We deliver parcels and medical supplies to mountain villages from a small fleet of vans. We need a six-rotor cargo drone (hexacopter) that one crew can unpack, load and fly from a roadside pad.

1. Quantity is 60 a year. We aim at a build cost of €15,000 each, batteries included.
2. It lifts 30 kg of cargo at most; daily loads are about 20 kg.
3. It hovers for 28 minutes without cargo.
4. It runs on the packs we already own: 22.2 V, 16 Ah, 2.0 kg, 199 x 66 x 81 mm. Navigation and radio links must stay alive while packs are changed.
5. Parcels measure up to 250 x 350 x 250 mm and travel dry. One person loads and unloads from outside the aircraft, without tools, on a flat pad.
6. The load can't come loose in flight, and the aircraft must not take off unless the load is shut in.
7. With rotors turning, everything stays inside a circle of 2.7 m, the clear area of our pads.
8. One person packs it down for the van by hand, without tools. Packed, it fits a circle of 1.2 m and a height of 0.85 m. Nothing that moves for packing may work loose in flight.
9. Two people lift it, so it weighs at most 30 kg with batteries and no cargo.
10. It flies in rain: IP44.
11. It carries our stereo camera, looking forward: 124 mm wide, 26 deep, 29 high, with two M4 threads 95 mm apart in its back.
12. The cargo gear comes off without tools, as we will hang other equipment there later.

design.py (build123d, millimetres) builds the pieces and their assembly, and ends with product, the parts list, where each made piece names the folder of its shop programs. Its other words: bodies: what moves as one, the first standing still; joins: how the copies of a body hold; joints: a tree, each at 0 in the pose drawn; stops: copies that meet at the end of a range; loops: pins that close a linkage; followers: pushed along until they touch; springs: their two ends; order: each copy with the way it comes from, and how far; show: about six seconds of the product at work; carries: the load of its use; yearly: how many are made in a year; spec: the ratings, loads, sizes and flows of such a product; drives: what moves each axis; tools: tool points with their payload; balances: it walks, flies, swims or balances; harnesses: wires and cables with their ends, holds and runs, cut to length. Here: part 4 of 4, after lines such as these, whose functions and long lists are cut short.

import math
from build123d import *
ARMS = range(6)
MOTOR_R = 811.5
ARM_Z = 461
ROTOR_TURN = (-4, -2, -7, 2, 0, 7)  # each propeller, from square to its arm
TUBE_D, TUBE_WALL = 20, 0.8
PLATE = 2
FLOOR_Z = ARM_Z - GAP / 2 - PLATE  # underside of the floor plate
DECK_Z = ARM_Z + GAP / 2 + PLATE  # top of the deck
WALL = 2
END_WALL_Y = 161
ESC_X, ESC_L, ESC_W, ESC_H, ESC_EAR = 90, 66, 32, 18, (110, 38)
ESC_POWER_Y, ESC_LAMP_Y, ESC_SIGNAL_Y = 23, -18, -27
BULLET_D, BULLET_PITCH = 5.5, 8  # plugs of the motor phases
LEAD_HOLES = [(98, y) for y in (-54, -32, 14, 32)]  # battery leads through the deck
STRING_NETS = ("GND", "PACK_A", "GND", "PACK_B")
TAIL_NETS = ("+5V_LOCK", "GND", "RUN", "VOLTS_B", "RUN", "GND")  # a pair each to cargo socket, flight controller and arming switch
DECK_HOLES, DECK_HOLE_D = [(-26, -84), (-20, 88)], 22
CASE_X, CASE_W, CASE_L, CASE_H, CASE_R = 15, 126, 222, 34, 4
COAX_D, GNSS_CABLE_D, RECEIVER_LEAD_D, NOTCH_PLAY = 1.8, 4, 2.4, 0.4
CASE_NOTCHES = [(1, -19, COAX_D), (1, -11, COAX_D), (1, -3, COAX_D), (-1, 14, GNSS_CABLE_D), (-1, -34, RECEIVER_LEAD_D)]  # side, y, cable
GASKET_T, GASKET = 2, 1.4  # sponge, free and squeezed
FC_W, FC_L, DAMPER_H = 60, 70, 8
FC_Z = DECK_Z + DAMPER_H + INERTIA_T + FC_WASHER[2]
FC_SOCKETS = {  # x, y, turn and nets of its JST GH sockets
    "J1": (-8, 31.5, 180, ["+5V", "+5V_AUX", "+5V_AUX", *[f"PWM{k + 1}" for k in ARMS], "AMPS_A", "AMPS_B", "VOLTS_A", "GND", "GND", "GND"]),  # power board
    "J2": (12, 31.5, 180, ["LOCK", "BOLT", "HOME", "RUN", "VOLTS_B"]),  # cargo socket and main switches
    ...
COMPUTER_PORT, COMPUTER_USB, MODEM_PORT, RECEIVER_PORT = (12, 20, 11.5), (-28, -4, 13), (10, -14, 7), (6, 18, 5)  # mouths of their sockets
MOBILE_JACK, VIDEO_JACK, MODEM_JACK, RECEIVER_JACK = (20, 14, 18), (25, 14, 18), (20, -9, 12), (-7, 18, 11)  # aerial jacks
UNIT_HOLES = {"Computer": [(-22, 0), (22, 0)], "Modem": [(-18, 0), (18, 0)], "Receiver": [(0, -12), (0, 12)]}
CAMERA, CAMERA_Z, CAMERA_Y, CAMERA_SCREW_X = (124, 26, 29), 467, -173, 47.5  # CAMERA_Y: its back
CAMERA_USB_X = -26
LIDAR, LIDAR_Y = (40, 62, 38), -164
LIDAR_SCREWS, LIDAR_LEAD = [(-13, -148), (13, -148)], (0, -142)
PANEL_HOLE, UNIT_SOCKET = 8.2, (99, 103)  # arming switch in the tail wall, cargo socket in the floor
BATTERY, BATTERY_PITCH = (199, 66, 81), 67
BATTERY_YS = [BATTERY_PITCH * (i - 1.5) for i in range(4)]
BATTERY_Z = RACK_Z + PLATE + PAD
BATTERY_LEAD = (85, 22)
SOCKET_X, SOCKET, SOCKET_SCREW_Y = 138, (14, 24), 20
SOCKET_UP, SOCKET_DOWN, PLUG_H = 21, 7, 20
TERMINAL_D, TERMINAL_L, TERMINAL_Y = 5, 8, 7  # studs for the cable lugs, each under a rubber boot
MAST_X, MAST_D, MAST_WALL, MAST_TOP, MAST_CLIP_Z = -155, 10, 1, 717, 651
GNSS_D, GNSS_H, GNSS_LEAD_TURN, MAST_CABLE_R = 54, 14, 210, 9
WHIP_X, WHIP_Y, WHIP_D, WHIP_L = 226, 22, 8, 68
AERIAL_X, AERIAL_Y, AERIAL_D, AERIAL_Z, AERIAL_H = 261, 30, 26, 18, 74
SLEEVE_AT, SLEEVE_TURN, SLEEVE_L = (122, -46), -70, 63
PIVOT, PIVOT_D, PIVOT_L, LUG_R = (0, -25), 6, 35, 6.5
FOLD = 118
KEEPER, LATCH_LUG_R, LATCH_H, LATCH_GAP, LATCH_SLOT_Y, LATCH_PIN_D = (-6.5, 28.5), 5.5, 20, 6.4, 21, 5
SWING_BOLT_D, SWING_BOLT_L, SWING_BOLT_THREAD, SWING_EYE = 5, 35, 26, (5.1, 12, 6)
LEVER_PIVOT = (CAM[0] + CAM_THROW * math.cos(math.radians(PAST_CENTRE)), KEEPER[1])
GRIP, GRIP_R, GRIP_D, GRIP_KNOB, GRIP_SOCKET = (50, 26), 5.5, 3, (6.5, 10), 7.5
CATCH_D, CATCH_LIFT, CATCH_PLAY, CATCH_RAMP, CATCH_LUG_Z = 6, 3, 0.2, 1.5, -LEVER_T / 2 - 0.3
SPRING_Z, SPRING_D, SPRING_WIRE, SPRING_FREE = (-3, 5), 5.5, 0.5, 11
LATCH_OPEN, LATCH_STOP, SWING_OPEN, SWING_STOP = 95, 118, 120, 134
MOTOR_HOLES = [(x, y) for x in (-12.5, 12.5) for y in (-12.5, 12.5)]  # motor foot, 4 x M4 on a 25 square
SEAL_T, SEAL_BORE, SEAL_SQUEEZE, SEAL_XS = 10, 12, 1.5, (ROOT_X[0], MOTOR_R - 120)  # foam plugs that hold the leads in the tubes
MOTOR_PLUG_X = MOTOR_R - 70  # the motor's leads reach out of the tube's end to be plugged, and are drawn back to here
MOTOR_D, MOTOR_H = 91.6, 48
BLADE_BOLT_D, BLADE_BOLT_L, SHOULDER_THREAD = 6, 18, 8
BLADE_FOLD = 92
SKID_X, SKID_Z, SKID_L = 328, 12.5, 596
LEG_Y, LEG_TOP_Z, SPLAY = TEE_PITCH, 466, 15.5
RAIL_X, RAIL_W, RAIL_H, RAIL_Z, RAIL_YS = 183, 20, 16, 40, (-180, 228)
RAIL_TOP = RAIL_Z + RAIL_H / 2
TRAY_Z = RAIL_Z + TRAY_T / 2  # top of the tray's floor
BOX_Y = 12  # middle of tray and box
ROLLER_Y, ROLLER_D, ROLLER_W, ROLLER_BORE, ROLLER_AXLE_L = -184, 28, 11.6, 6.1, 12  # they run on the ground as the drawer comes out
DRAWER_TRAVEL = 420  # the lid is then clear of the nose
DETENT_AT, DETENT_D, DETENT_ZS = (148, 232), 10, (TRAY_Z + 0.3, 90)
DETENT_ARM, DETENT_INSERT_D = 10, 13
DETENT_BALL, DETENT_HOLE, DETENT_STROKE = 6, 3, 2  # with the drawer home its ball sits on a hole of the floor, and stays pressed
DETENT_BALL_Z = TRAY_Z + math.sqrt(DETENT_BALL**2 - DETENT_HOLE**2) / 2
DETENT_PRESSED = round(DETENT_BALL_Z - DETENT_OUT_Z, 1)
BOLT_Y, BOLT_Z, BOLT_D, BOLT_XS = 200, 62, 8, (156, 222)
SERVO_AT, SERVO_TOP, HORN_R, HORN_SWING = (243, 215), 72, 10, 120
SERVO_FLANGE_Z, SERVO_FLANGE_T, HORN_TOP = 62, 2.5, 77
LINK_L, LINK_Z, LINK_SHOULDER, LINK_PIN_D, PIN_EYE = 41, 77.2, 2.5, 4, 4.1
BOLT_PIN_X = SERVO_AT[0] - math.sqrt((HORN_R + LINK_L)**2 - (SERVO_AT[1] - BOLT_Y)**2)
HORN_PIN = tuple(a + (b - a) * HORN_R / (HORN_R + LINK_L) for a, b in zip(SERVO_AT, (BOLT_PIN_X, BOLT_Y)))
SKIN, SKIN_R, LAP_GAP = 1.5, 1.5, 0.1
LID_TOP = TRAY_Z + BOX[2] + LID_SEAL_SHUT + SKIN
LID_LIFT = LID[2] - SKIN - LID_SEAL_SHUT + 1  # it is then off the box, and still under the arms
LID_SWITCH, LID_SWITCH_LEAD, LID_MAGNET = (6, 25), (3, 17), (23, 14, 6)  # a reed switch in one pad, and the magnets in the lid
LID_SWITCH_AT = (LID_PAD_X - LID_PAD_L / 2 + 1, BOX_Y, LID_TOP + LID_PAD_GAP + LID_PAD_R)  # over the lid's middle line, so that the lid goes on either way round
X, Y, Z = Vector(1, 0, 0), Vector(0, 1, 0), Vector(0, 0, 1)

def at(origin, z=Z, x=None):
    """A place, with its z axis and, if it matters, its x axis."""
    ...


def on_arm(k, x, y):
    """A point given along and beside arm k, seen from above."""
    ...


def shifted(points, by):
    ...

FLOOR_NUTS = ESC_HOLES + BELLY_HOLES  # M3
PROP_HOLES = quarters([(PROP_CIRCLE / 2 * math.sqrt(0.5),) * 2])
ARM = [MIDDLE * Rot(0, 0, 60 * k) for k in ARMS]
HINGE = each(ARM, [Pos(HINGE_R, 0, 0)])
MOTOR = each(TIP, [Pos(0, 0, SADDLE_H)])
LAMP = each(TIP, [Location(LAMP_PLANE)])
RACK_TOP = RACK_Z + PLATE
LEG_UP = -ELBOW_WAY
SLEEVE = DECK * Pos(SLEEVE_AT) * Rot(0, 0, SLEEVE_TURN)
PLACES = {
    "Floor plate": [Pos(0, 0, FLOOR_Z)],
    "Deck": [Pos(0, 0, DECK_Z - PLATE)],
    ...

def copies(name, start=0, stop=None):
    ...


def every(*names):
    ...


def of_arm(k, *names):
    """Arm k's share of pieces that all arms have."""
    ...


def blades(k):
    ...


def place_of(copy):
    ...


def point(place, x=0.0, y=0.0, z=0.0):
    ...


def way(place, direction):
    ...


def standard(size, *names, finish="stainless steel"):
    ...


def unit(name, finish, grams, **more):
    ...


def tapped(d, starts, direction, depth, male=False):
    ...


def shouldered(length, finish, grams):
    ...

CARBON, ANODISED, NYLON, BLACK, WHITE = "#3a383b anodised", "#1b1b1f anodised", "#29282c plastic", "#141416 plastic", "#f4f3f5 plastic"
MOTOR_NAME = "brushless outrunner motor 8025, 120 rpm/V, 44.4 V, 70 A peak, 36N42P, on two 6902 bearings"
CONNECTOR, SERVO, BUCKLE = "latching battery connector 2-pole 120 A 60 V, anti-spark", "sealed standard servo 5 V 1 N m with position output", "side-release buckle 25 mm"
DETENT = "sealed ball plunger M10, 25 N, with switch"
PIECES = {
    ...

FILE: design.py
    **standard("TAPPING 2.9x9.5", "Wall screw", "Bezel screw", "Rack screw", "Bearer screw", "Servo screw", finish="blackened steel"),
    **standard("TAPPING 2.9x13", "Ring screw", "Tray screw", finish="blackened steel"),
    **standard("TAPPING 2.9x19", "Cover screw", finish="blackened steel"),
    **standard("ISO10511 M3", "Pinch nut", "Bumper nut"),
    **standard("ISO7040 M5", "Pivot nut", "Latch nut"),
    **standard("ISO4035 M5", "Jam nut"),
    **standard("DIN137 M6", "Wave washer"),
    **standard("DIN6799 7", "Barrel clip"),
    **standard("NYLON M3", "Controller washer", finish=WHITE),
    **standard("CLINCH M3", "Plate nut"),
    **standard("CLINCH M4", "Shelf nut"),
    **standard("STANDOFF M3x8", "Board spacer"),
    **standard("ROD M4x45", "Stud"),
    **standard("RIVET 4x3.1", "Box rivet", "Lid rivet", finish="aluminium"),
    **{name: unit("slotted spring pin 3 x 6", "stainless steel", 0.2) for name in ("Root dowel", "Tip dowel", "Block dowel")},
    "Hinge dowel": unit("slotted spring pin 3 x 4", "stainless steel", 0.15),
    "Hinge pivot": shouldered(PIVOT_L, "stainless steel", 10),
    "Hinge bush": unit("flanged bronze bush 6 x 8 x 10", "bronze", 2.3, material="bronze"),
    "Pivot spring": unit("disc spring DIN 2093 A 12.5, 12.5 x 6.2 x 0.7", "blackened steel", 0.5),
    "Pivot washer": unit("shim washer DIN 988 6 x 12 x 1", "stainless steel", 0.7),
    "Swing bolt": unit("eye bolt DIN 444 LB M5 x 35, A2-70, eye reamed 5.1", "stainless steel", 8.5, threads=tapped(SWING_BOLT_D, [(SWING_BOLT_L, 0, 0)], -X, SWING_BOLT_THREAD, male=True)),
    "Blade bush": unit("bronze bush 6 x 14 x 10", "bronze", 11, material="bronze"),
    "Blade washer": unit("nylon friction washer 6.2 x 19 x 0.8", BLACK, 0.2, material="PA6"),
    "Blade bolt": shouldered(BLADE_BOLT_L, "blackened steel", 6),
    "Roller axle": shouldered(ROLLER_AXLE_L, "stainless steel", 5),
    "Detent insert": unit("knurled heat-set insert M10, 13 x 10", "brass", 5, threads=tapped(DETENT_D, [(0, 0, 0)], Z, DETENT_ARM)),
    "Detent": unit(DETENT, "blackened steel", 22, threads=tapped(DETENT_D, [(0, 0, 0)], Z, 30, male=True)),
    "Detent ball": unit(DETENT, "stainless steel", 1),
    "Heat pad": unit("insulating silicone gap pad 42 x 108 x 7, 3 W/m K, self-adhesive", "grey rubber", 88, material="silicone"),
    "Ball lock pin": unit("ball-lock pin 6 x 26", "blackened steel", 11),
    "Skid cap": unit("rubber tube plug 20 mm", NYLON, 3, material="rubber"),
    "Lid switch": unit("sealed reed switch 6 x 25 with lead, closes 15 mm from its magnet", BLACK, 4),
    "Lid magnet": unit("cased switch magnet 23 x 14 x 6", BLACK, 6),
    "Grommet": unit("rubber grommet 8 x 11 x 2", "black rubber", 0.6, material="rubber"),
    "Damper": unit("silicone-gel bobbin mount 8 x 8, M3, 0.7 N/mm", "black rubber", 1.5, threads=tapped(3, [(0, 0, 0)], -Z, 4, male=True) + tapped(3, [(0, 0, DAMPER_H)], -Z, 4.5)),
    "Motor base": unit(MOTOR_NAME, ANODISED, 90, threads=tapped(4, MOTOR_HOLES, Z, 8)),
    "Motor stator": unit(MOTOR_NAME, "copper", 390),
    "Motor bearing": unit(MOTOR_NAME, "steel", 15),
    "Motor magnets": unit(MOTOR_NAME, "steel", 157),
    "Motor bell": unit(MOTOR_NAME, ANODISED, 127, threads=tapped(3, [(x, y, MOTOR_H) for x, y in PROP_HOLES], -Z, 6.5)),
    "Speed controller": unit("brushless speed controller 60 V 80 A, potted, with 12 V lamp output", ANODISED, 95),
    "Battery": unit("hard-cased lithium-polymer battery 6S 22.2 V 16000 mAh with protection board and thermistor", "#2e2d31 plastic", 2000),
    "Battery socket": unit(CONNECTOR, NYLON, 20),
    "Battery plug": unit(CONNECTOR, NYLON, 14),
    "Stereo camera": unit("stereo depth camera 5 V 2 W, USB", "#101c1a plastic", 105, threads=tapped(4, [(s * CAMERA_SCREW_X, 0) for s in (-1, 1)], -Y, 8)),
    "Range finder": unit("laser range finder 5 V 1 W", NYLON, 70, threads=tapped(3, shifted(LIDAR_SCREWS, (0, -LIDAR_Y)), -Z, 6)),
    "Computer": unit("companion computer with LTE and 5.8 GHz video link, 5 V 4 W", ANODISED, 65, threads=tapped(3, UNIT_HOLES["Computer"], Z, 6)),
    "Modem": unit("920 MHz telemetry modem 5 V 0.5 W", ANODISED, 25, threads=tapped(3, UNIT_HOLES["Modem"], Z, 6)),
    "Receiver": unit("2.4 GHz control receiver 5 V 0.3 W with a switched output, potted, IP67", "#4a494e plastic", 18, threads=tapped(3, UNIT_HOLES["Receiver"], Z, 6)),
    "GNSS receiver": unit("RTK GNSS receiver with compass 5 V 0.5 W", NYLON, 45),
    "Telemetry aerial": unit("920 MHz aerial", NYLON, 30),
    "Whip aerial": unit("wideband dipole aerial 0.7 to 2.7 GHz", NYLON, 7),
    "Beacon": unit("remote ID beacon, self-contained", NYLON, 25),
    "Arming switch": unit("sealed latching panel push button 8 mm, 24 V 0.5 A", "blackened steel", 4, threads=tapped(8, [(0, 0, 0)], -Z, 9, male=True)),
    "Cargo socket": unit("M8 panel socket 5-pole", "nickel", 6, threads=tapped(8, [(0, 0, 0)], -Z, 9, male=True)),
    "Socket nut": unit("panel nut M8 x 0.5", "nickel", 1, threads=tapped(8, [(0, 0, 0)], Z, 2.5)),
    "Servo": unit(SERVO, NYLON, 50),
    "Servo horn": unit(SERVO, NYLON, 5, threads=tapped(3, [(HORN_R, 0, HORN_TOP - SERVO_TOP)], -Z, 4.5)),
    "Horn screw": unit("shoulder screw 4 x 2.5, M3", "stainless steel", 1, threads=tapped(3, [(0, 0, -LINK_SHOULDER)], -Z, 4, male=True)),
    "Buckle socket": unit(BUCKLE, NYLON, 5),
    "Buckle plug": unit(BUCKLE, NYLON, 5),
}

BODIES = {
    "frame": [],
    "drawer": every("Tray floor", "Tray runner", "Runner screw", "Roller axle", "Stop screw", "Tray rib", "Rib screw", "End fence", "Side fence", "Tray post", "Tray bumper", "Bumper screw", "Bumper nut",
                    "Right handle bracket", "Left handle bracket", "Handle tube", "Lock keeper", "Keeper screw", "Tray screw", "Cargo box", "Box rivet", "Box strap", "Buckle socket"),
    "roller 1": ["Tray roller-1"],
    "roller 2": ["Tray roller-2"],
    "ball": ["Detent ball-1"],
    "lid": every("Box lid", "Lid seal", "Lid magnet", "Lid rivet", "Lid strap", "Buckle plug"),
    "horn": ["Servo horn-1", "Horn screw-1"],
    "link": ["Lock link-1"],
    "bolt": ["Lock bolt-1", "Lock pin-1"],
}
JOINS = [
    # Each side frame is bonded in a jig, as the cargo hangs from its legs. The cross tubes are only clamped, so that a side frame can be changed.
    *[[f"Skid tee-{i + 1}", f"Skid-{i // 5 + 1}", "glue"] for i in range(10)],
    *[[f"Skid tee-{tee}", f"Leg-{i + 1}", "glue"] for i, tee in enumerate((2, 4, 7, 9))],
    *[[f"Skid tee-{tee}", f"Cross tube-{i + 1}", "clamp"] for i in range(3) for tee in (2 * i + 1, 10 - 2 * i)],
    *[[f"Brace tee-{i + 1}", f"Side brace-{i // 3 + 1}", "glue"] for i in range(6)],
    *[[f"Brace tee-{tee}", f"Leg-{i + 1}", "glue"] for i, tee in enumerate((2, 3, 5, 6))],
    *[[f"Brace tee-{tee}", "Top cross tube-1", "clamp"] for tee in (1, 4)],
    *[[f"Elbow-{i}", f"{other}-{i}", "glue"] for i in (1, 2, 3, 4) for other in ("Leg", "Leg lug")],
    *[[f"Skid cap-{i + 1}", f"Skid-{i // 2 + 1}", "press"] for i in range(4)],
    *[[f"Rail block-{i + 1}", f"Cross tube-{i // 2 + 1}", "glue"] for i in range(6)],
    *[[f"Block dowel-{i + 1}", f"Rail block-{i + 1}", "press"] for i in range(6)],
    *[[pad, "Top cross tube-1", "glue"] for pad in copies("Lid pad")],
    ["Lid switch-1", "Lid pad-1", "glue"],
    *[["Handle tube-1", bracket, "glue"] for bracket in every("Right handle bracket", "Left handle bracket")],
    *[[strap, side, "sew"] for strap in copies("Battery strap") for side in copies("Rack side")],  # one end is sewn, the other closes with hook and loop
    *[[f"{strap}-{i}", f"{half}-{i}", "sew"] for i in (1, 2, 3, 4) for strap, half in (("Box strap", "Buckle socket"), ("Lid strap", "Buckle plug"))],  # the box's straps are drawn tight in a ladder lock
    *[[f"Ball lock pin-{i}", f"Leg fork-{i}", "snap"] for i in (1, 2, 3, 4)],  # locked by its balls until the button is pressed
    *[[nut, "Floor plate-1", "press"] for nut in copies("Plate nut", 0, len(FLOOR_NUTS))],
    *[[nut, "Deck-1", "press"] for nut in copies("Plate nut", len(FLOOR_NUTS)) + copies("Board spacer")],
    *[[nut, "Rack floor-1", "press"] for nut in copies("Shelf nut")],
    ["Lock pin-1", "Lock bolt-1", "press"],
    ["Detent insert-1", "Lock bracket-1", "press"],
    ["Lid seal-1", "Box lid-1", "press"],
    *[[magnet, "Lid seal-1", "press"] for magnet in copies("Lid magnet")],
    ["Heat pad-1", "Deck-1", "glue"],
    ["Cargo box-1", "Tray floor-1", "rests"],
    *[[pack, pad, "rests"] for pack in copies("Battery") for pad in copies("Battery pad")],  # under the two straps
    *[[pad, "Rack floor-1", "glue"] for pad in copies("Battery pad")],
    ["Case gasket-1", "Deck-1", "glue"],
    ["Mast foot-1", "Mast-1", "clamp"],
    ["Mast clip-1", "Mast-1", "glue"],
    ["Mast head-1", "Mast-1", "glue"],
    ["GNSS receiver-1", "Mast head-1", "glue"],
    ["Whip clamp-1", "Arm stub-1", "clamp"],
    ["Whip clamp-2", "Arm stub-4", "clamp"],
    ["Whip aerial-1", "Whip clamp-1", "glue"],
    ["Whip aerial-2", "Whip clamp-2", "glue"],
    ["Aerial clamp-1", "Arm stub-1", "clamp"],
    ["Telemetry aerial-1", "Aerial clamp-1", "glue"],
    ["Beacon clamp-1", "Arm tube-1", "clamp"],
    ["Beacon-1", "Beacon clamp-1", "glue"],
]
JOINTS = [
    {"name": "lock", "type": "hinge", "on": "frame", "moves": "horn", "at": [*SERVO_AT, SERVO_TOP], "axis": [0, 0, 1], "range": [0, HORN_SWING]},
    {"name": "lock link", "type": "hinge", "on": "horn", "moves": "link", "at": [*HORN_PIN, LINK_Z + PLATE / 2], "axis": [0, 0, 1]},
    {"name": "lock bolt", "type": "slide", "on": "frame", "moves": "bolt", "at": [BOLT_PIN_X, BOLT_Y, BOLT_Z], "axis": [1, 0, 0]},
    {"name": "drawer", "type": "slide", "on": "frame", "moves": "drawer", "at": [0, BOX_Y, RAIL_Z], "axis": [0, -1, 0], "range": [0, DRAWER_TRAVEL],
     "after": {"lock": HORN_SWING}, "holds_by": ["Lock bolt-1", "Lock keeper-1"]},
    {"name": "lid", "type": "slide", "on": "drawer", "moves": "lid", "at": [0, BOX_Y, LID_TOP], "axis": [0, 0, 1], "range": [0, LID_LIFT], "comes_out": True,
     "after": {"lock": HORN_SWING, "drawer": DRAWER_TRAVEL}, "holds_by": ["Buckle plug-1", "Buckle socket-1"]},
    {"name": "detent", "type": "slide", "on": "frame", "moves": "ball", "at": [*DETENT_AT, DETENT_BALL_Z], "axis": [0, 0, 1], "range": [-DETENT_PRESSED, DETENT_STROKE - DETENT_PRESSED]},
    *[{"name": f"roller {i + 1}", "type": "hinge", "on": "drawer", "moves": f"roller {i + 1}", "at": point(place, z=ROLLER_W / 2), "axis": [1, 0, 0]} for i, place in enumerate(PLACES["Tray roller"])],
]
STOPS = [{"joint": "drawer", "at": 0, "between": ["Tray bumper-1", "Slide rail-1"]}, {"joint": "drawer", "at": DRAWER_TRAVEL, "between": ["Stop screw-1", "Rail bearer-1"]}]
SPRINGS, DRIVES = [], [{"joint": "lock", "by": ["Servo-1", "Servo horn-1"], "rated": 0.3, "peak": 1, "speed": 350}]

# Stowed, each propeller's blades lie back along their arm. Each arm folds across the stub of the one before it, so they are folded in two rounds:
# the first as far as its open neighbour lets it, the others in turn, and then the first two home.
STOWED = {name: value for k in ARMS for name, value in ((f"rotor {k + 1}", -ROTOR_TURN[k]), (f"blade {k + 1}a", 90), (f"blade {k + 1}b", -90))}
LIFTED, OPENED, SWUNG = ({f"{name} {k + 1}": value for k in ARMS} for name, value in (("catch", CATCH_LIFT), ("latch", LATCH_OPEN), ("swing", SWING_OPEN)))
FOLD_TURNS = (80, 112, FOLD, FOLD, FOLD)  # how far the next five are folded when an arm's turn comes last in the first round

for k in ARMS:
    n, hinge = k + 1, HINGE[k]
    tongue, lever, catch = f"Hinge tongue-{n}", f"Latch lever-{n}", f"Catch pin-{n}"
    root_seal, tip_seal = of_arm(k, "Lead seal")
    fork_dowel, tongue_dowel = of_arm(k, "Hinge dowel")
    BODIES[f"arm {n}"] = [tongue, tongue_dowel, tip_seal] + of_arm(k, "Hinge bush", "Arm tube", "Motor saddle", "Saddle cap", "Tip dowel", "Cap screw", "Motor base", "Motor stator",
                                                                 "Motor bearing", "Motor screw", "Lamp housing", "Lamp screw", "Lamp board", "Lamp board screw", "Lamp lens")
    BODIES[f"swing bolt {n}"] = of_arm(k, "Swing bolt", "Latch barrel", "Barrel clip", "Latch nut", "Jam nut")
    BODIES[f"lever {n}"] = of_arm(k, "Latch lever", "Latch spring")
    BODIES[f"catch {n}"] = of_arm(k, "Catch pin", "Lever grip")
    BODIES[f"rotor {n}"] = of_arm(k, "Motor bell", "Motor magnets", "Hub", "Hub screw", "Hub ring", "Blade washer", "Wave washer", "Blade bolt")
    JOINS += [
        *[[half, f"Arm tube-{n}", "clamp"] for half in of_arm(k, "Motor saddle", "Saddle cap")],
        [f"Belly gasket-{n}", f"Speed controller-{n}", "glue"],
        *[[bush, f"Hinge tongue-{n}", "press"] for bush in of_arm(k, "Hinge bush")],
        [f"Root dowel-{n}", f"Lower clamp-{n}", "press"],
        [f"Tip dowel-{n}", f"Saddle cap-{2 * k + 1}", "press"],
        [f"Hinge fork-{n}", f"Arm stub-{n}", "glue"],
        [f"Hinge tongue-{n}", f"Arm tube-{n}", "glue"],
        [fork_dowel, f"Hinge fork-{n}", "press"],
        [tongue_dowel, tongue, "press"],
        [root_seal, f"Arm stub-{n}", "press"],
        [tip_seal, f"Arm tube-{n}", "press"],
        [f"Latch pin-{n}", f"Hinge fork-{n}", "press"],
        [f"Lever grip-{n}", catch, "glue"],
        *[[blade, bush, "overmould"] for blade, bush in zip(blades(k), of_arm(k, "Blade bush"))],
        [f"Lamp lens-{n}", f"Lamp housing-{n}", "glue"],
    ]
    JOINTS += [
        {"name": f"fold {n}", "type": "hinge", "on": "frame", "moves": f"arm {n}", "at": point(hinge, *PIVOT), "axis": [0, 0, -1], "range": [0, FOLD], "holds_by": [lever, tongue],
         "after": {**STOWED, **LIFTED, **OPENED, **SWUNG, **{f"fold {(k + j + 1) % 6 + 1}": turn for j, turn in enumerate(FOLD_TURNS)}}},
        {"name": f"swing {n}", "type": "hinge", "on": "frame", "moves": f"swing bolt {n}", "at": point(hinge, *KEEPER), "axis": [0, 0, 1], "range": [0, SWING_STOP],
         "after": {f"catch {n}": CATCH_LIFT, f"latch {n}": LATCH_OPEN}},
        {"name": f"latch {n}", "type": "hinge", "on": f"swing bolt {n}", "moves": f"lever {n}", "at": point(hinge, *LEVER_PIVOT), "axis": [0, 0, 1], "range": [0, LATCH_STOP],
         "after": {f"catch {n}": CATCH_LIFT}, "holds_by": [catch, tongue]},
        {"name": f"catch {n}", "type": "slide", "on": f"lever {n}", "moves": f"catch {n}", "at": point(hinge, *GRIP), "axis": [0, 0, 1], "range": [0, CATCH_LIFT]},
        {"name": f"rotor {n}", "type": "hinge", "on": f"arm {n}", "moves": f"rotor {n}", "at": point(MOTOR[k], z=MOTOR_H / 2), "axis": [0, 0, 1]},
    ]
    for blade, bush, letter, seat in zip(blades(k), of_arm(k, "Blade bush"), "ab", of_arm(k, "Blade washer")[::2]):
        name = f"blade {n}{letter}"
        BODIES[name] = [blade, bush]
        JOINTS.append({"name": name, "type": "hinge", "on": f"rotor {n}", "moves": name, "at": point(place_of(blade)), "axis": [0, 0, 1], "range": [-BLADE_FOLD, BLADE_FOLD], "holds_by": [seat, blade]})
        STOPS += [{"joint": name, "at": s * BLADE_FOLD, "between": [blade, f"Hub-{n}"]} for s in (-1, 1)]
    STOPS += [{"joint": f"fold {n}", "at": end, "between": [f"Hinge tongue-{n}", f"Hinge fork-{n}"]} for end in (0, FOLD)]
    STOPS += [{"joint": f"{joint} {n}", "at": end, "between": pair} for joint, end, pair in (
        ("latch", 0, [lever, tongue]), ("latch", LATCH_STOP, [lever, tongue]), ("swing", 0, [f"Swing bolt-{n}", tongue]), ("swing", SWING_STOP, [lever, f"Hinge fork-{n}"]),
        ("catch", 0, [f"Lever grip-{n}", lever]), ("catch", CATCH_LIFT, [catch, lever]))]
    SPRINGS.append({"copy": f"Latch spring-{n}", "from": [f"catch {n}", point(hinge, *GRIP, SPRING_Z[0])], "to": [f"lever {n}", point(hinge, *GRIP, SPRING_Z[1])]})
    # 0.08 N m/A at 50 and 70 A, 4200 rpm. Hovering takes 1.8 N m empty, 3.0 with 20 kg and 3.6 with 30 kg; the full 130 N take 4.8 N m at 4100 rpm.
    DRIVES.append({"joint": f"rotor {n}", "by": [f"Motor stator-{n}", f"Motor magnets-{n}"], "rated": 4, "peak": 5.5, "speed": 25200})
BODIES["arm 1"] += ["Beacon clamp-1", "Beacon-1", "Ring screw-2"]


# ---- Order of assembly
def put(names, direction=None, travel=60):
    step = {"put": [names] if isinstance(names, str) else names}
    return {**step, "from": list(direction), "travel": travel} if direction is not None else step


def driven(names, travel=50):
    """Screws, nuts and pins, each along its own axis; those that point one way go in one step."""
    ways = {}
    for name in names:
        ways.setdefault(tuple(way(place_of(name), Z)), []).append(name)
    return [put(some, direction, travel) for direction, some in ways.items()]


def group(name, steps, direction=None, travel=100):
    return [{"group": name, "steps": steps}, put("@" + name, direction, travel)]


def pinched(start, stop):
    return driven(copies("Pinch screw", start, stop), 20) + driven(copies("Pinch nut", start, stop), 8)


def threaded(names):
    return [{"put": [name], "in_place": "threaded"} for name in names]


def arm_steps(k):
    n, out, back, side = k + 1, way(ARM[k], X), way(ARM[k], -X), way(ARM[k], Y)
    motor = [put(f"Motor saddle-{n}"), put(of_arm(k, "Motor base", "Motor stator", "Motor bearing", "Motor magnets", "Motor bell"), Z), *driven(of_arm(k, "Motor screw"))]
    lamp = [put(f"Lamp board-{n}"), put(f"Lamp housing-{n}", way(LAMP[k], -Z)), *driven([f"Lamp board screw-{n}"]), *driven([f"Lamp lens-{n}"])]
    outer = [put(f"Hinge tongue-{n}"), *driven(of_arm(k, "Hinge bush")), put(f"Pivot spring-{n}", Z), put(f"Arm tube-{n}", out), put(f"Hinge dowel-{2 * n}", -Z),
             *([put("Beacon clamp-1", out, 400), *driven(["Ring screw-2"]), put("Beacon-1", -Z)] if k == 0 else [])]
    latch = [put(f"Latch lever-{n}"), put(f"Latch barrel-{n}", Z), put(f"Barrel clip-{n}", side), put([f"Latch nut-{n}", f"Jam nut-{n}"], side), put(f"Swing bolt-{n}", back)]
    fittings = {
        0: [put("Aerial clamp-1", back, 200), *driven(["Ring screw-1"]), put("Telemetry aerial-1", Z), put("Whip clamp-1", back, 200), *pinched(46, 47), put("Whip aerial-1", -Z)],
        3: [put("Whip clamp-2", back, 200), *pinched(47, 48), put("Whip aerial-2", -Z)],
    }
    return [
        put(f"Arm stub-{n}"), put(f"Hinge fork-{n}", out), put(f"Hinge dowel-{2 * n - 1}", -Z), *fittings.get(k, []), *group(f"outer arm {n}", outer, out),
        *driven([f"Hinge pivot-{n}"]), *driven([f"Pivot washer-{n}"]), *driven([f"Pivot nut-{n}"]), *group(f"latch {n}", latch, side), *driven([f"Latch pin-{n}"]),
        put(f"Latch spring-{n}", -Z), put(f"Catch pin-{n}", -Z), put(f"Lever grip-{n}", Z),
        put(f"Lead seal-{2 * n - 1}", back), put(f"Lead seal-{2 * n}", out, 170),  # with the loom, while both ends of the arm are open
        *group(f"motor {n}", motor, Z), put(of_arm(k, "Saddle cap"), -Z), put(f"Tip dowel-{n}", -Z), *driven(of_arm(k, "Cap screw")),
        *group(f"lamp {n}", lamp, out), *driven(of_arm(k, "Lamp screw")),
    ]


def propeller_steps(k):
    washers = of_arm(k, "Blade washer")
    moulded = [step for blade, bush in zip(blades(k), of_arm(k, "Blade bush")) for step in group(blade.lower(), [put(bush), put(blade, Z)], Z)]
    return [put(f"Hub-{k + 1}"), put(washers[0::2], Z), *moulded, put(washers[1::2], Z), put(of_arm(k, "Wave washer"), Z), put(f"Hub ring-{k + 1}", Z),
            *driven(of_arm(k, "Blade bolt"))]


def side_frame_steps(i):
    turn = Rot(0, 0, 180 * i)
    aft, fore, leg_up = way(turn, Y), way(turn, -Y), way(turn, LEG_UP)
    middle, front, rear = copies("Brace tee", 3 * i, 3 * i + 3)
    return [
        put(f"Skid-{i + 1}"), *[put(tee, aft, 520) for tee in copies("Skid tee", 5 * i, 5 * i + 5)], *driven(copies("Skid cap", 2 * i, 2 * i + 2)),
        put(copies("Leg", 2 * i, 2 * i + 2), leg_up),
        *group(f"brace {i + 1}", [put(f"Side brace-{i + 1}"), put(middle, aft, 100), put(front, fore), put(rear, aft)], leg_up, 120),
        put(copies("Elbow", 2 * i, 2 * i + 2), leg_up), put(copies("Leg lug", 2 * i, 2 * i + 2), way(turn, -X)),
    ]


LOWER_UNIT = [
    *group("right side", side_frame_steps(0)), put(every("Cross tube", "Top cross tube"), -X),
    put("Lid pad-1", -X, 380), put("Lid pad-2", -X, 130), put("Lid switch-1", X, 45),
    put(copies("Rail block")[0::2], -X, 540), put(copies("Rail block")[1::2], -X, 170), put(copies("Block dowel"), Z, 30), *group("left side", side_frame_steps(1), -X),
    put(copies("Rail bearer"), Z, 30), *driven(copies("Bearer screw")), *pinched(0, 46), put(copies("Slide rail"), Z, 30), *driven(copies("Rail screw")),
]
TRAY_STEPS = [
    put("Tray floor-1"), put(copies("Tray runner"), -Z), put("Lock keeper-1", Z), *driven(every("Runner screw", "Keeper screw")), put(copies("Tray rib"), -Z), *driven(copies("Rib screw")),
    put(every("End fence", "Side fence"), Z), put(copies("Tray post"), Z),
    *group("handle", [put("Handle tube-1"), put("Right handle bracket-1", X), put("Left handle bracket-1", -X)], Z), *driven(copies("Tray screw")),
    put("Tray bumper-1", X), put("Tray bumper-2", -X), *driven(copies("Bumper screw")), *driven(copies("Bumper nut")), *driven(copies("Tray roller")), *driven(copies("Roller axle")),
    *group("box", [put("Cargo box-1"), put(copies("Buckle socket"), Z, 200), *threaded(copies("Box strap")), *driven(copies("Box rivet")),
                   *group("lid", [put("Box lid-1"), put(copies("Buckle plug"), -Z), *threaded(copies("Lid strap")), *driven(copies("Lid rivet")), *group("lid seal", [put("Lid seal-1"), put(copies("Lid magnet"), Z)], -Z, 140)], Z, 170)], Z),
]
LOCK_STEPS = [put("Lock bracket-1"), put("Detent insert-1", Z), put("Lock bolt-1", -X, 90), put("Servo-1", Z), *driven(copies("Servo screw")), put("Servo horn-1", Z),
              put("Lock link-1", Z), *driven(["Lock pin-1", "Horn screw-1"]), put("Lock cover-1", Z), *driven(copies("Cover screw"))]
DECK_STEPS = [
    put("Deck-1"), *driven(copies("Plate nut", len(FLOOR_NUTS)), 5), put(copies("Board spacer"), Z, 12),
    put(every("Grommet", "Damper", "Computer", "Modem", "Receiver", "Case gasket"), Z), *driven(copies("Unit screw", 0, 6)),
    put("Heat pad-1", -Z), put("Power board-1", -Z), *driven(copies("Board screw")),
    put("Inertia plate-1", Z), put(copies("Controller washer"), Z), put("Flight controller-1", Z), *driven(copies("Damper screw")),
]
RACK_STEPS = [
    put("Rack floor-1"), *driven(copies("Shelf nut"), 5), put(every("Battery pad", "Battery socket", "Rack end"), Z), put(every("Rack corner A", "Rack corner B"), Z), put(copies("Rack side"), Z),
    *driven(every("Socket screw", "Rack end screw", "Rack screw")),
]
AIRFRAME = [
    put("Floor plate-1"), *driven(copies("Plate nut", 0, len(FLOOR_NUTS)), 5), put("Cargo socket-1", -Z), *driven(["Socket nut-2"]),
    put(every("Lower clamp", "Leg fork"), Z), *driven(copies("Plate screw", 0, 32)), put(copies("Root dowel"), Z),
    put(every("Speed controller", "Range finder"), -Z), *driven(copies("Belly screw", 0, 12) + copies("Unit screw", 6, 8)), put(copies("Corner wall"), Z),
    *group("nose", [put("Nose-1"), put("Stereo camera-1", -Y), *driven(copies("Camera screw")), put("Bezel-1", -Y), *driven(every("Bezel screw", "Bezel corner screw"))], -Y),
    *group("tail", [put("Tail wall-1"), put("Arming switch-1", Y), *driven(["Socket nut-1"])], Z), *driven(copies("Wall screw")),
    *[step for k in ARMS for step in group(f"arm {k + 1}", arm_steps(k), Z)], put(copies("Upper clamp"), Z),
    *group("deck", DECK_STEPS, Z), *driven(copies("Clamp screw") + copies("Plate screw", 32) + copies("Stud")), put(copies("Rack post"), Z),
    *group("mast", [put("Mast foot-1"), put("Mast-1", Z), *pinched(48, 49), put("Mast clip-1", Z, 100), put("Mast head-1", Z), put("GNSS receiver-1", Z)], Z),
    put("Aerial sleeve-1", Z), *driven(copies("Mast screw") + copies("Case screw", 4)), put("Case-1", Z), *driven(copies("Case screw", 0, 4)),
    put("Case hatch-1", -Y, 30), *driven(copies("Hatch screw"), 30),
    *group("rack", RACK_STEPS, Z, 60), *driven(copies("Post screw")),
    put(copies("Belly gasket"), -Z), put("Belly cover-1", -Z), *driven(copies("Belly screw", 12)),
]
ORDER = [
    *LOWER_UNIT, *group("tray", TRAY_STEPS, -Y, 580), *driven(copies("Stop screw"), 15),
    *group("lock", LOCK_STEPS, X, 200), *driven(copies("Bracket screw")), put(["Detent-1", "Detent ball-1"], Z),
    *group("airframe", AIRFRAME, Z, 120), *driven(copies("Ball lock pin"), 35),
    *[step for k in ARMS for step in group(f"propeller {k + 1}", propeller_steps(k), Z)], *driven(copies("Hub screw")),
    put(copies("Battery"), Z), *threaded(copies("Battery strap")), put(copies("Battery plug"), Z),
]


# ---- Wiring
# VBUS, 44.4 V: two strings of two packs, each through 160 A of fuses, a shunt and a two-way main switch on the power board, so that braking current returns to the packs.
#   A string gives 37 A hovering empty, 76 A with the advised 20 kg, 101 A for the few minutes that 30 kg can be carried, and 160 A for seconds at full thrust.
#   Each speed controller (80 A) takes a third of that through a 60 A fuse of its own and an XT60, and its throttle pulse through a JST GH.
#   It commutates its motor without sensors, through the arm's harness: 45 A a phase with 30 kg, 70 A at the peak. Wires are entered with their current at 30 kg.
# +12V, 35 mA: from each speed controller to its arm's lamp, so the lamps show that the drives are live.
# The three converters of the power board are fed from either string ahead of the main switches, so that a pair of packs can be changed with the avionics on. Each has an output fuse.
# +5V, 0.7 A: flight controller and, each through a resettable fuse, GNSS, receiver, modem and range finder.
# +5V_AUX, 1.2 A: computer and camera; the flight controller runs on from it if +5V fails.
# +5V_LOCK, 2 A stalled: the drawer's lock servo. Its position (BOLT) and the detent's switch (HOME) must both read shut for take-off.
#   The switch is closed while its ball is pressed in by 0.3 or more. HOME runs through the lid's switch too, in series, so that a missing lid, a drawn drawer and a broken wire all read open.
# Stop: RUN low opens both main switches, whatever the processor does. The tail button latches it low for work on the craft, and is touched only with the rotors at rest;
#   the pilot's guarded switch pulls it low from afar, by the receiver's own output (KILL). The motors are started only from the transmitter.
#   The flight controller holds RUN low whenever the motors are disarmed, so that each string's voltage is read alone, and arms only if they agree within 0.5 V.
#   A watchdog resets it if it hangs. That starts a minute after power-on, which leaves time to load a program; the controller doesn't arm sooner.
COAX_Z, GROUND_Z, NOTCH_Z, PLUG_Z, ESC_Z = DECK_Z + 1.2, DECK_Z + 2.5, DECK_Z + 5, FC_Z + 3.5, FLOOR_Z - ESC_H / 2  # heights at which wires run
HEAVY, PHASE, POWER, SERVO_POWER, SIGNAL = "AWG6 silicone", "AWG10 silicone", "AWG12 silicone", "AWG22 PTFE", "AWG26 PTFE"
STRING_AMPS, BRANCH_AMPS, PHASE_AMPS, SERVO_AMPS = 101, 34, 45, 2
PHASE_BULLET = {"amps": 80, "mm2": 6}  # gold-plated, in insulating sleeves


def end(copy, by, spot, out, row=None, **more):
    return {"on": copy, "by": by, "at": list(spot), "out": list(out), **({"row": list(row)} if row is not None else {}), **more}


def hold(spot, direction, **how):
    return {"at": list(spot), "along": list(Vector(direction)), **how}


def taped(x, y, direction=X, z=GROUND_Z):
    return hold((x, y, z), direction, by="tape", on="Deck-1")

def notch(i):
    """A cable is bedded in sealant on the gasket, where the case's notch comes down over it."""
    side, y, d = CASE_NOTCHES[i]
    return hold((CASE_X + side * (CASE_W - WALL) / 2, y, DECK_Z + GASKET_T + (d + NOTCH_PLAY) / 2), X * side, by="glue", on="Case gasket-1")


def on_unit(name, spot):
    return point(PLACES[name][0], *spot)


def on_power_board(ref, **more):
    return {"board": "Power board-1", "ref": ref, **more}


def on_controller(ref, **more):
    return {"board": "Flight controller-1", "ref": ref, **more}


def cores(ref, amps):
    """Net, pin, colour and current of each way of a flight controller's socket."""
    return [(net, i + 1, "black", amps) if net == "GND" else (net, i + 1, "red", amps) if net.startswith("+") else (net, i + 1, ("white", "yellow", "green", "blue")[i % 4], 0.01)
            for i, net in enumerate(FC_SOCKETS[ref][-1])]


def unit_lead(name, ref, other, amps, *run):
    """Pin for pin from a socket of the flight controller to a unit."""
    return {"name": name, "after": "Aerial sleeve-1", "ends": {"fc": on_controller(ref, keyed="by its length and label"), "unit": other}, "runs": [{"via": ["fc", *run, "unit"], "cover": "twisted"}],
            "wires": [[net, f"fc.{pin}", f"unit.{pin}", f"{SIGNAL} {colour}", current] for net, pin, colour, current in cores(ref, amps)]}


def radio_jack(radio, jack, leaving):
    return end(f"{radio}-1", "U.FL", on_unit(radio, jack), Z, exit=list(leaving))


def aerial_lead(name, radio, aerial, holds, *run):
    return {"name": name, "after": "Aerial sleeve-1", "ends": {"radio": radio, "aerial": aerial}, "holds": holds, "runs": [["radio", *run, "aerial"]],
            "cables": [{"kind": "RG178 coax", "d": 1.8, "from": "radio", "to": "aerial", "amps": 0.05}]}


def arm_harnesses(k):
    n, esc, inward, across = k + 1, f"Speed controller-{k + 1}", way(ARM[k], -X), way(ARM[k], Y)

    def spot(x, y, z):
        return point(ARM[k], x, y, z - ARM_Z)

    def on_esc(by, y, **more):
        return end(esc, by, spot(ESC_X, y, ESC_Z), inward, across, **more)

    def trefoil(place, r):
        return {phase: point(place, *on_arm(2 * i, r, 0)) for i, phase in enumerate("UVW")}

    def inline(copy, out, mate):
        spots = trefoil(ARM[k] * at((MOTOR_PLUG_X, 0, 0), X, -Z), 4.6)
        return end(copy, "bullet", spot(MOTOR_PLUG_X, 0, ARM_Z), out, pins=spots, mates=mate, keyed="by the colours of their sleeves", **PHASE_BULLET)

    def phases(a, b):
        return [[phase, f"{a}.{phase}", f"{b}.{phase}", f"{PHASE} {colour}", PHASE_AMPS] for phase, colour in zip("UVW", ("black", "yellow", "blue"))]

    slack = [spot(SEAL_XS[0] + 38 * i, 7 * math.cos(i * math.pi / 2), ARM_Z + 7 * math.sin(i * math.pi / 2)) for i in range(1, 15)]  # coiled in the tubes, for the fold
    sockets = {phase: spot(ESC_X, (i - 1) * BULLET_PITCH, ESC_Z) for i, phase in enumerate("UVW")}
    return [
        {"name": f"Arm {n}", "after": f"Lead seal-{2 * n}",
         "ends": {"esc": on_esc("bullet", 0, pins=sockets, after=f"@arm {n}", **PHASE_BULLET), "aux": on_esc("JST GH 2", ESC_LAMP_Y, after=f"@arm {n}"),
                  "motor": inline(f"Arm tube-{n}", inward, f"Motor leads {n}.arm"), "lamp": {"board": f"Lamp board-{n}", "ref": "J1", "out": way(LAMP[k], -Z), "after": f"Lamp board-{n}"}},
         "holds": {name: hold(spot(x, 0, ARM_Z), way(ARM[k], X), by=seal) for name, x, seal in zip(("root", "tip"), SEAL_XS, of_arm(k, "Lead seal"))},
         "runs": [["esc", 110, spot(56, 0, ARM_Z - 16), spot(80, 0, ARM_Z), "root"], ["aux", 90, spot(72, -16, ARM_Z - 16), spot(95, -10, ARM_Z - 2), "root"],
                  {"via": ["root", 610, *slack, "tip"], "cover": "braid"}, ["tip", 37, "motor"], ["tip", 170, spot(MOTOR_PLUG_X, 9, ARM_Z - 6), spot(MOTOR_R, 0, ARM_Z - 9), "lamp"]],
         "wires": phases("esc", "motor") + [["+12V", "aux.1", "lamp.1", f"{SIGNAL} red", 0.04], ["GND", "aux.2", "lamp.2", f"{SIGNAL} black", 0.04]]},
        {"name": f"Motor leads {n}", "after": f"@motor {n}",
         "ends": {"motor": end(f"Motor base-{n}", "lead", point(MOTOR[k]), -Z, pins=trefoil(MOTOR[k], 3.2)), "arm": inline(f"Arm tube-{n}", way(ARM[k], X), f"Arm {n}.motor")},
         "runs": [["motor", 69, "arm"]], "wires": phases("motor", "arm")},
        {"name": f"Controller supply {n}", "after": "@deck", "ends": {"esc": on_esc("lead", ESC_POWER_Y, pitch=5), "board": on_power_board(f"J{5 + k}")}, "runs": [["esc", 70, "board"]],
         "wires": [["GND", "esc.1", "board.1", f"{POWER} black", BRANCH_AMPS], [f"ESC{n}", "esc.2", "board.2", f"{POWER} red", BRANCH_AMPS]]},
        {"name": f"Throttle {n}", "after": "@deck", "ends": {"esc": on_esc("lead", ESC_SIGNAL_Y, pitch=1.3), "board": on_power_board(f"J{11 + k}", keyed="reaches only its own socket")},
         "runs": [{"via": ["esc", 85, spot(56, -20, ARM_Z - 22), "board"], "cover": "twisted"}],
         "wires": [[f"PWM{n}", "esc.1", "board.1", f"{SIGNAL} white", 0.01], ["GND", "esc.2", "board.2", f"{SIGNAL} black", 0.01]]},
    ]


PACK_NETS = [("GND", "MID_A"), ("MID_A", "PACK_A"), ("GND", "MID_B"), ("MID_B", "PACK_B")]


def battery_harnesses(i):
    """A pack's own leads; the lead from the power board, whose lug is undone to lift the rack off; and, in each string, the jumper to the next pack."""
    n, y, socket, top = i + 1, BATTERY_YS[i], f"Battery socket-{i + 1}", BATTERY_Z + BATTERY[2]
    poles = list(zip(("minus", "plus"), (-1, 1), PACK_NETS[i]))

    def lug(pack, side, out):
        return end(f"Battery socket-{pack + 1}", "ring M5", (SOCKET_X, BATTERY_YS[pack] + side * TERMINAL_Y, RACK_TOP - SOCKET_DOWN), out, -Z)

    leads = [
        {"name": f"Pack {n}",
         "ends": {"plug": end(socket, "SB50", (SOCKET_X, y, RACK_TOP + SOCKET_UP + PLUG_H), Z, Y, drawn=f"Battery plug-{n}", amps=120, mm2=16, keyed="any pack fits any socket"),
                  **{pole: end(f"Battery-{n}", "lead", (BATTERY_LEAD[0], y + s * BATTERY_LEAD[1], top), Z) for pole, s, _ in poles}},
         "runs": [[pole, 124, [108, y + 16 * s, top + 29], "plug"] for pole, s, _ in poles],
         "wires": [[net, f"{pole}.1", f"plug.{pin + 1}", f"{HEAVY} black", STRING_AMPS] for pin, (pole, _, net) in enumerate(poles)]},
        {"name": f"String lead {n}", "after": "@rack",
         "ends": {"socket": lug(i, 1 if i % 2 else -1, -X), "board": on_power_board(f"J{n}", out=[0, 0, 1], after="Board screw-1")},
         "runs": [["socket", (87, 55, 57, 110)[i], [*LEAD_HOLES[i], DECK_Z + 4], "board"]], "wires": [[STRING_NETS[i], "socket.1", "board.1", f"{HEAVY} {'red' if i % 2 else 'black'}", STRING_AMPS]]},
    ]
    if i % 2 == 0:
        leads.append({"name": f"Jumper {n}-{n + 1}", "after": "Socket screw-1", "ends": {"plus": lug(i, 1, Y), "minus": lug(i + 1, -1, -Y)},
                      "runs": [{"via": ["plus", 31.3, "minus"], "cover": "shrink"}], "wires": [[PACK_NETS[i][1], "plus.1", "minus.1", f"{HEAVY} red", STRING_AMPS]]})
    return leads


def behind_leg(z):
    return hold(Vector(SKID_X, LEG_Y + TUBE_D / 2 + 2, SKID_Z) + LEG_UP * z, LEG_UP, tie="Leg-2")


GNSS, CLIP = PLACES["GNSS receiver"][0], PLACES["Mast clip"][0]
(FRONT_X, FRONT_Y), (REAR_X, REAR_Y) = DECK_HOLES
WHIP_TOP = ARM_Z + 2
LOCK_WIRES = [(net, f"{SERVO_POWER} {colour}", SERVO_AMPS) for net, colour in zip(TAIL_NETS, ("red", "black"))] + [(net, f"{SIGNAL} {colour}", amps) for net, _, colour, amps in cores("J2", 0)[:3]]

HARNESSES = [
    *[harness for k in ARMS for harness in arm_harnesses(k)],
    *[harness for i in range(4) for harness in battery_harnesses(i)],
    unit_lead("Board link", "J1", on_power_board("J17", fitted_in_place=True), 0.75, 85, [0, 62, PLUG_Z], [REAR_X, REAR_Y - 4, DECK_Z]) | {"after": "Damper screw-1"},
    unit_lead("Modem lead", "J3", end("Modem-1", "JST GH 4", on_unit("Modem", MODEM_PORT), -Y, X), 0.1, 65),
    unit_lead("Computer lead", "J4", end("Computer-1", "JST GH 7", on_unit("Computer", COMPUTER_PORT), Y, X), 0.6, 55),
    unit_lead("Range finder lead", "J5", end("Range finder-1", "lead", (*LIDAR_LEAD, FLOOR_Z), Z, X, pitch=1.2), 0.2, 150, [-8, -62, PLUG_Z], [FRONT_X + 6, FRONT_Y + 3, DECK_Z], [-8, -110, ARM_Z]),
    unit_lead("Receiver lead", "J7", end("Receiver-1", "lead", on_unit("Receiver", RECEIVER_PORT), Y, X, pitch=1.2), 0.06, 45, "notch", 39) | {"holds": {"notch": notch(4)}},
    {"name": "Camera cable", "after": "Aerial sleeve-1",
     "ends": {"camera": end("Stereo camera-1", "USB-C", (CAMERA_USB_X, CAMERA_Y, CAMERA_Z), Y, X, after="@nose"),
              "computer": end("Computer-1", "USB-C", on_unit("Computer", COMPUTER_USB), -X, Y)},
     "runs": [["computer", 100, [FRONT_X, FRONT_Y - 4, DECK_Z - 2], "camera"]], "cables": [{"kind": "USB cable", "d": 3.2, "from": "computer", "to": "camera", "amps": 0.4}]},
    {"name": "GNSS cable", "after": "Aerial sleeve-1",
     "ends": {"gnss": end("GNSS receiver-1", "lead", point(GNSS, GNSS_D / 2 + 1, 0, 5), way(GNSS, X - Z)), "fc": on_controller("J6")},
     "holds": {"clip": hold(point(CLIP, MAST_CABLE_R), -Z, by="Mast clip-1"), "mast": hold(point(CLIP, (MAST_D + GNSS_CABLE_D) / 2, 0, -95), -Z, tie="Mast-1"), "deck": taped(-95, -2, on_arm(0.5, 1, 0)),
               "notch": notch(3)},
     "runs": [["gnss", 90, point(GNSS, 38, 0, -22), "clip", 96, "mast", 132, [MAST_X - 3, -17, DECK_Z + 30], [MAST_X + 25, -22, DECK_Z + 6], "deck", 53, "notch", 33, "fc"]],
     "cables": [{"kind": "6x0.08 cable", "d": GNSS_CABLE_D, "from": "fc", "to": "gnss", "cores": [[net, str(pin), str(pin), colour, amps] for net, pin, colour, amps in cores("J6", 0.1)]}]},
    {"name": "Tail harness", "after": "Aerial sleeve-1",
     "ends": {"fc": on_controller("J2"), "board": on_power_board("J18"), "switch": end("Arming switch-1", "lead", (0, END_WALL_Y - 12, ARM_Z), -Y, X, pitch=3),
              "socket": end("Cargo socket-1", "lead", (*UNIT_SOCKET, FLOOR_Z + 9), Z, X, pitch=1.3)},
     "holds": {"fork": taped(10, 100, z=DECK_Z - PLATE - 2.5)},
     "runs": [["fc", 125, [8, 70, PLUG_Z + 7], [REAR_X, REAR_Y + 5, DECK_Z], "fork", 65, "switch"], ["board", 60, "fork"], ["fork", 135, [68, 78, ARM_Z + 14], [92, 86, ARM_Z + 9], "socket"]],
     "wires": [[net, f"board.{i + 1}" if i < 2 else f"fc.{i - 1}", f"socket.{i + 1}", wire, amps] for i, (net, wire, amps) in enumerate(LOCK_WIRES)]
     + [[net, f"board.{i + 3}", other, f"{SIGNAL} {colour}", 0.01] for i, (net, other, colour) in enumerate(zip(TAIL_NETS[2:], ("fc.4", "fc.5", "switch.1", "switch.2"), ("blue", "orange", "blue", "black")))]},
    {"name": "Lock cable", "after": "Ball lock pin-2",
     "ends": {"servo": end("Servo-1", "lead", (SERVO_AT[0] + 20, SERVO_AT[1] - 10, SERVO_FLANGE_Z - 20), -Y, X, pitch=1.3), "detent": end("Detent-1", "lead", (DETENT_AT[0], DETENT_AT[1] + DETENT_D / 2, DETENT_ZS[1] - 6), Y, X, pitch=1.2),
              "lid": end("Lid switch-1", "lead", (LID_SWITCH_AT[0] + LID_SWITCH[1] + LID_SWITCH_LEAD[1], *LID_SWITCH_AT[1:]), X, Y, pitch=1.2),
              "plug": end("Cargo socket-1", "M8 5", (*UNIT_SOCKET, FLOOR_Z - 9), -Z, Y, exit=list(X))},
     "holds": {"bracket": hold((200, DETENT_AT[1] + 4, RAIL_TOP + DETENT_ARM + 1.5), X, by="tape", on="Lock bracket-1"),
               "back": hold((SERVO_AT[0] + 28, SERVO_AT[1] + 15.5, SERVO_FLANGE_Z - 6), X, by="tape", on="Lock bracket-1"),
               "low": behind_leg(85), "middle": behind_leg(205), "high": behind_leg(325), "top": behind_leg(404)},
     "runs": [{"via": ["servo", 148, "low", 121, "middle", 121, "high", 81, "top", 128, [200, 100, FLOOR_Z - 12], "plug"], "cover": "braid"},
              {"via": ["detent", 70, "bracket", 75, "back", 180, [292, 200, 54], "low"], "cover": "braid"},
              {"via": ["lid", 140, [203, 92, 384], "top"], "cover": "braid"}],
     "wires": [[net, f"plug.{i + 1}", f"servo.{i + 1}" if i < 4 else "lid.1", wire, amps] for i, (net, wire, amps) in enumerate(LOCK_WIRES)]
     + [["LID", "lid.2", "detent.1", f"{SIGNAL} blue", 0.01], ["GND", "plug.2", "detent.2", f"{SIGNAL} black", 0.01]]},
    aerial_lead("Telemetry coax", radio_jack("Modem", MODEM_JACK, -Y), end("Telemetry aerial-1", "lead", (AERIAL_X, AERIAL_Y + 2, ARM_Z + AERIAL_Z), -Z),
                {"case": taped(62, 30, -Y, COAX_Z), "notch": notch(2), "deck": taped(170, 6, X, COAX_Z)},
                52, "case", 42, "notch", 100, "deck", 120, [AERIAL_X - 35, AERIAL_Y + 2, ARM_Z + 14], [AERIAL_X - 12, AERIAL_Y + 2, ARM_Z]),
    aerial_lead("Mobile network coax", radio_jack("Computer", MOBILE_JACK, Y), end("Whip aerial-1", "lead", (WHIP_X, WHIP_Y, WHIP_TOP), Z),
                {"notch": notch(1), "deck": taped(170, -4, X, COAX_Z)}, 75, [61, -26, NOTCH_Z], "notch", 97, "deck", 85, [WHIP_X - 14, WHIP_Y - 4, DECK_Z + 6]),
    aerial_lead("Video aerial", radio_jack("Computer", VIDEO_JACK, Y), end("Aerial sleeve-1", "open", point(SLEEVE, SLEEVE_L - 4, 0, 10), way(SLEEVE, -X)),
                {"notch": notch(0)}, 65, [63, -34, NOTCH_Z], "notch", 125, point(SLEEVE, -12, 0, 10), point(SLEEVE, 2, 0, 10)),
    aerial_lead("Control coax", end("Receiver-1", "SMA", on_unit("Receiver", RECEIVER_JACK), Y, X), end("Whip aerial-2", "lead", (-WHIP_X, WHIP_Y, WHIP_TOP), Z),
                {"mast": hold((MAST_X, MAST_D / 2 + 1, DECK_Z + 40), -X, by="tape", on="Mast-1")}, 105, [-110, -2, DECK_Z + 26], "mast", 110, [12 - WHIP_X, WHIP_Y, DECK_Z + 10]),
]

SPUN = [(-720 if k % 2 else 720) - ROTOR_TURN[k] for k in ARMS]

product = {
    "name": "Folding cargo hexacopter with drawer unit",
    "yearly": 60,
    "pieces": PIECES,
    "bodies": BODIES,
    "joins": JOINS,
    "joints": JOINTS,
    "stops": STOPS,
    "loops": [{"between": ["link", "bolt"], "at": [BOLT_PIN_X, BOLT_Y, LINK_Z + PLATE / 2], "axis": [0, 0, 1]}],
    "springs": SPRINGS,
    "followers": [{"joint": "detent", "between": ["Detent ball-1", "Tray floor-1"], "toward": -1}],
    "drives": DRIVES,
    "tools": [{"on": "Cargo box-1", "at": [0, BOX_Y, TRAY_Z + SKIN], "payload_kg": 30}],
    "carries": [{"on": ["Cargo box-1"], "newtons": 300}],
    "balances": True,
    "harnesses": HARNESSES,
    "order": ORDER,
    "show": [
        {"move": {"lock": HORN_SWING}, "seconds": 0.3},
        {"move": {"drawer": DRAWER_TRAVEL}, "seconds": 0.8},
        {"move": {"drawer": 0}, "seconds": 0.8},
        {"move": {"lock": 0}, "seconds": 0.3},
        {"move": {f"rotor {k + 1}": SPUN[k] for k in ARMS}, "light": True, "seconds": 1.6, "steady": True},
        {"move": {**{name: turn for name, turn in STOWED.items() if "blade" in name}, **LIFTED}, "seconds": 0.5},
        {"move": OPENED, "seconds": 0.2},
        {"move": SWUNG, "seconds": 0.2},
        {"move": {f"fold {k + 1}": FOLD for k in ARMS}, "seconds": 1.2},
    ],
    "spec": {
        "grams": 27000,
        "volts": 44.4,
        "watts": 3290,  # hovering empty
        "run_hours": 0.35,  # on 82% of the packs' energy
        "loads": [{"on": "Motor bell-1", "newtons": 130, "way": [0, 0, 1]}],  # full thrust of a rotor
        "work": [{"drive": "lock", "by": "motor", "out": "lock bolt", "travel": 15.8, "newtons": 10, "rated": 300}],
        "ip": 44,
    },
}
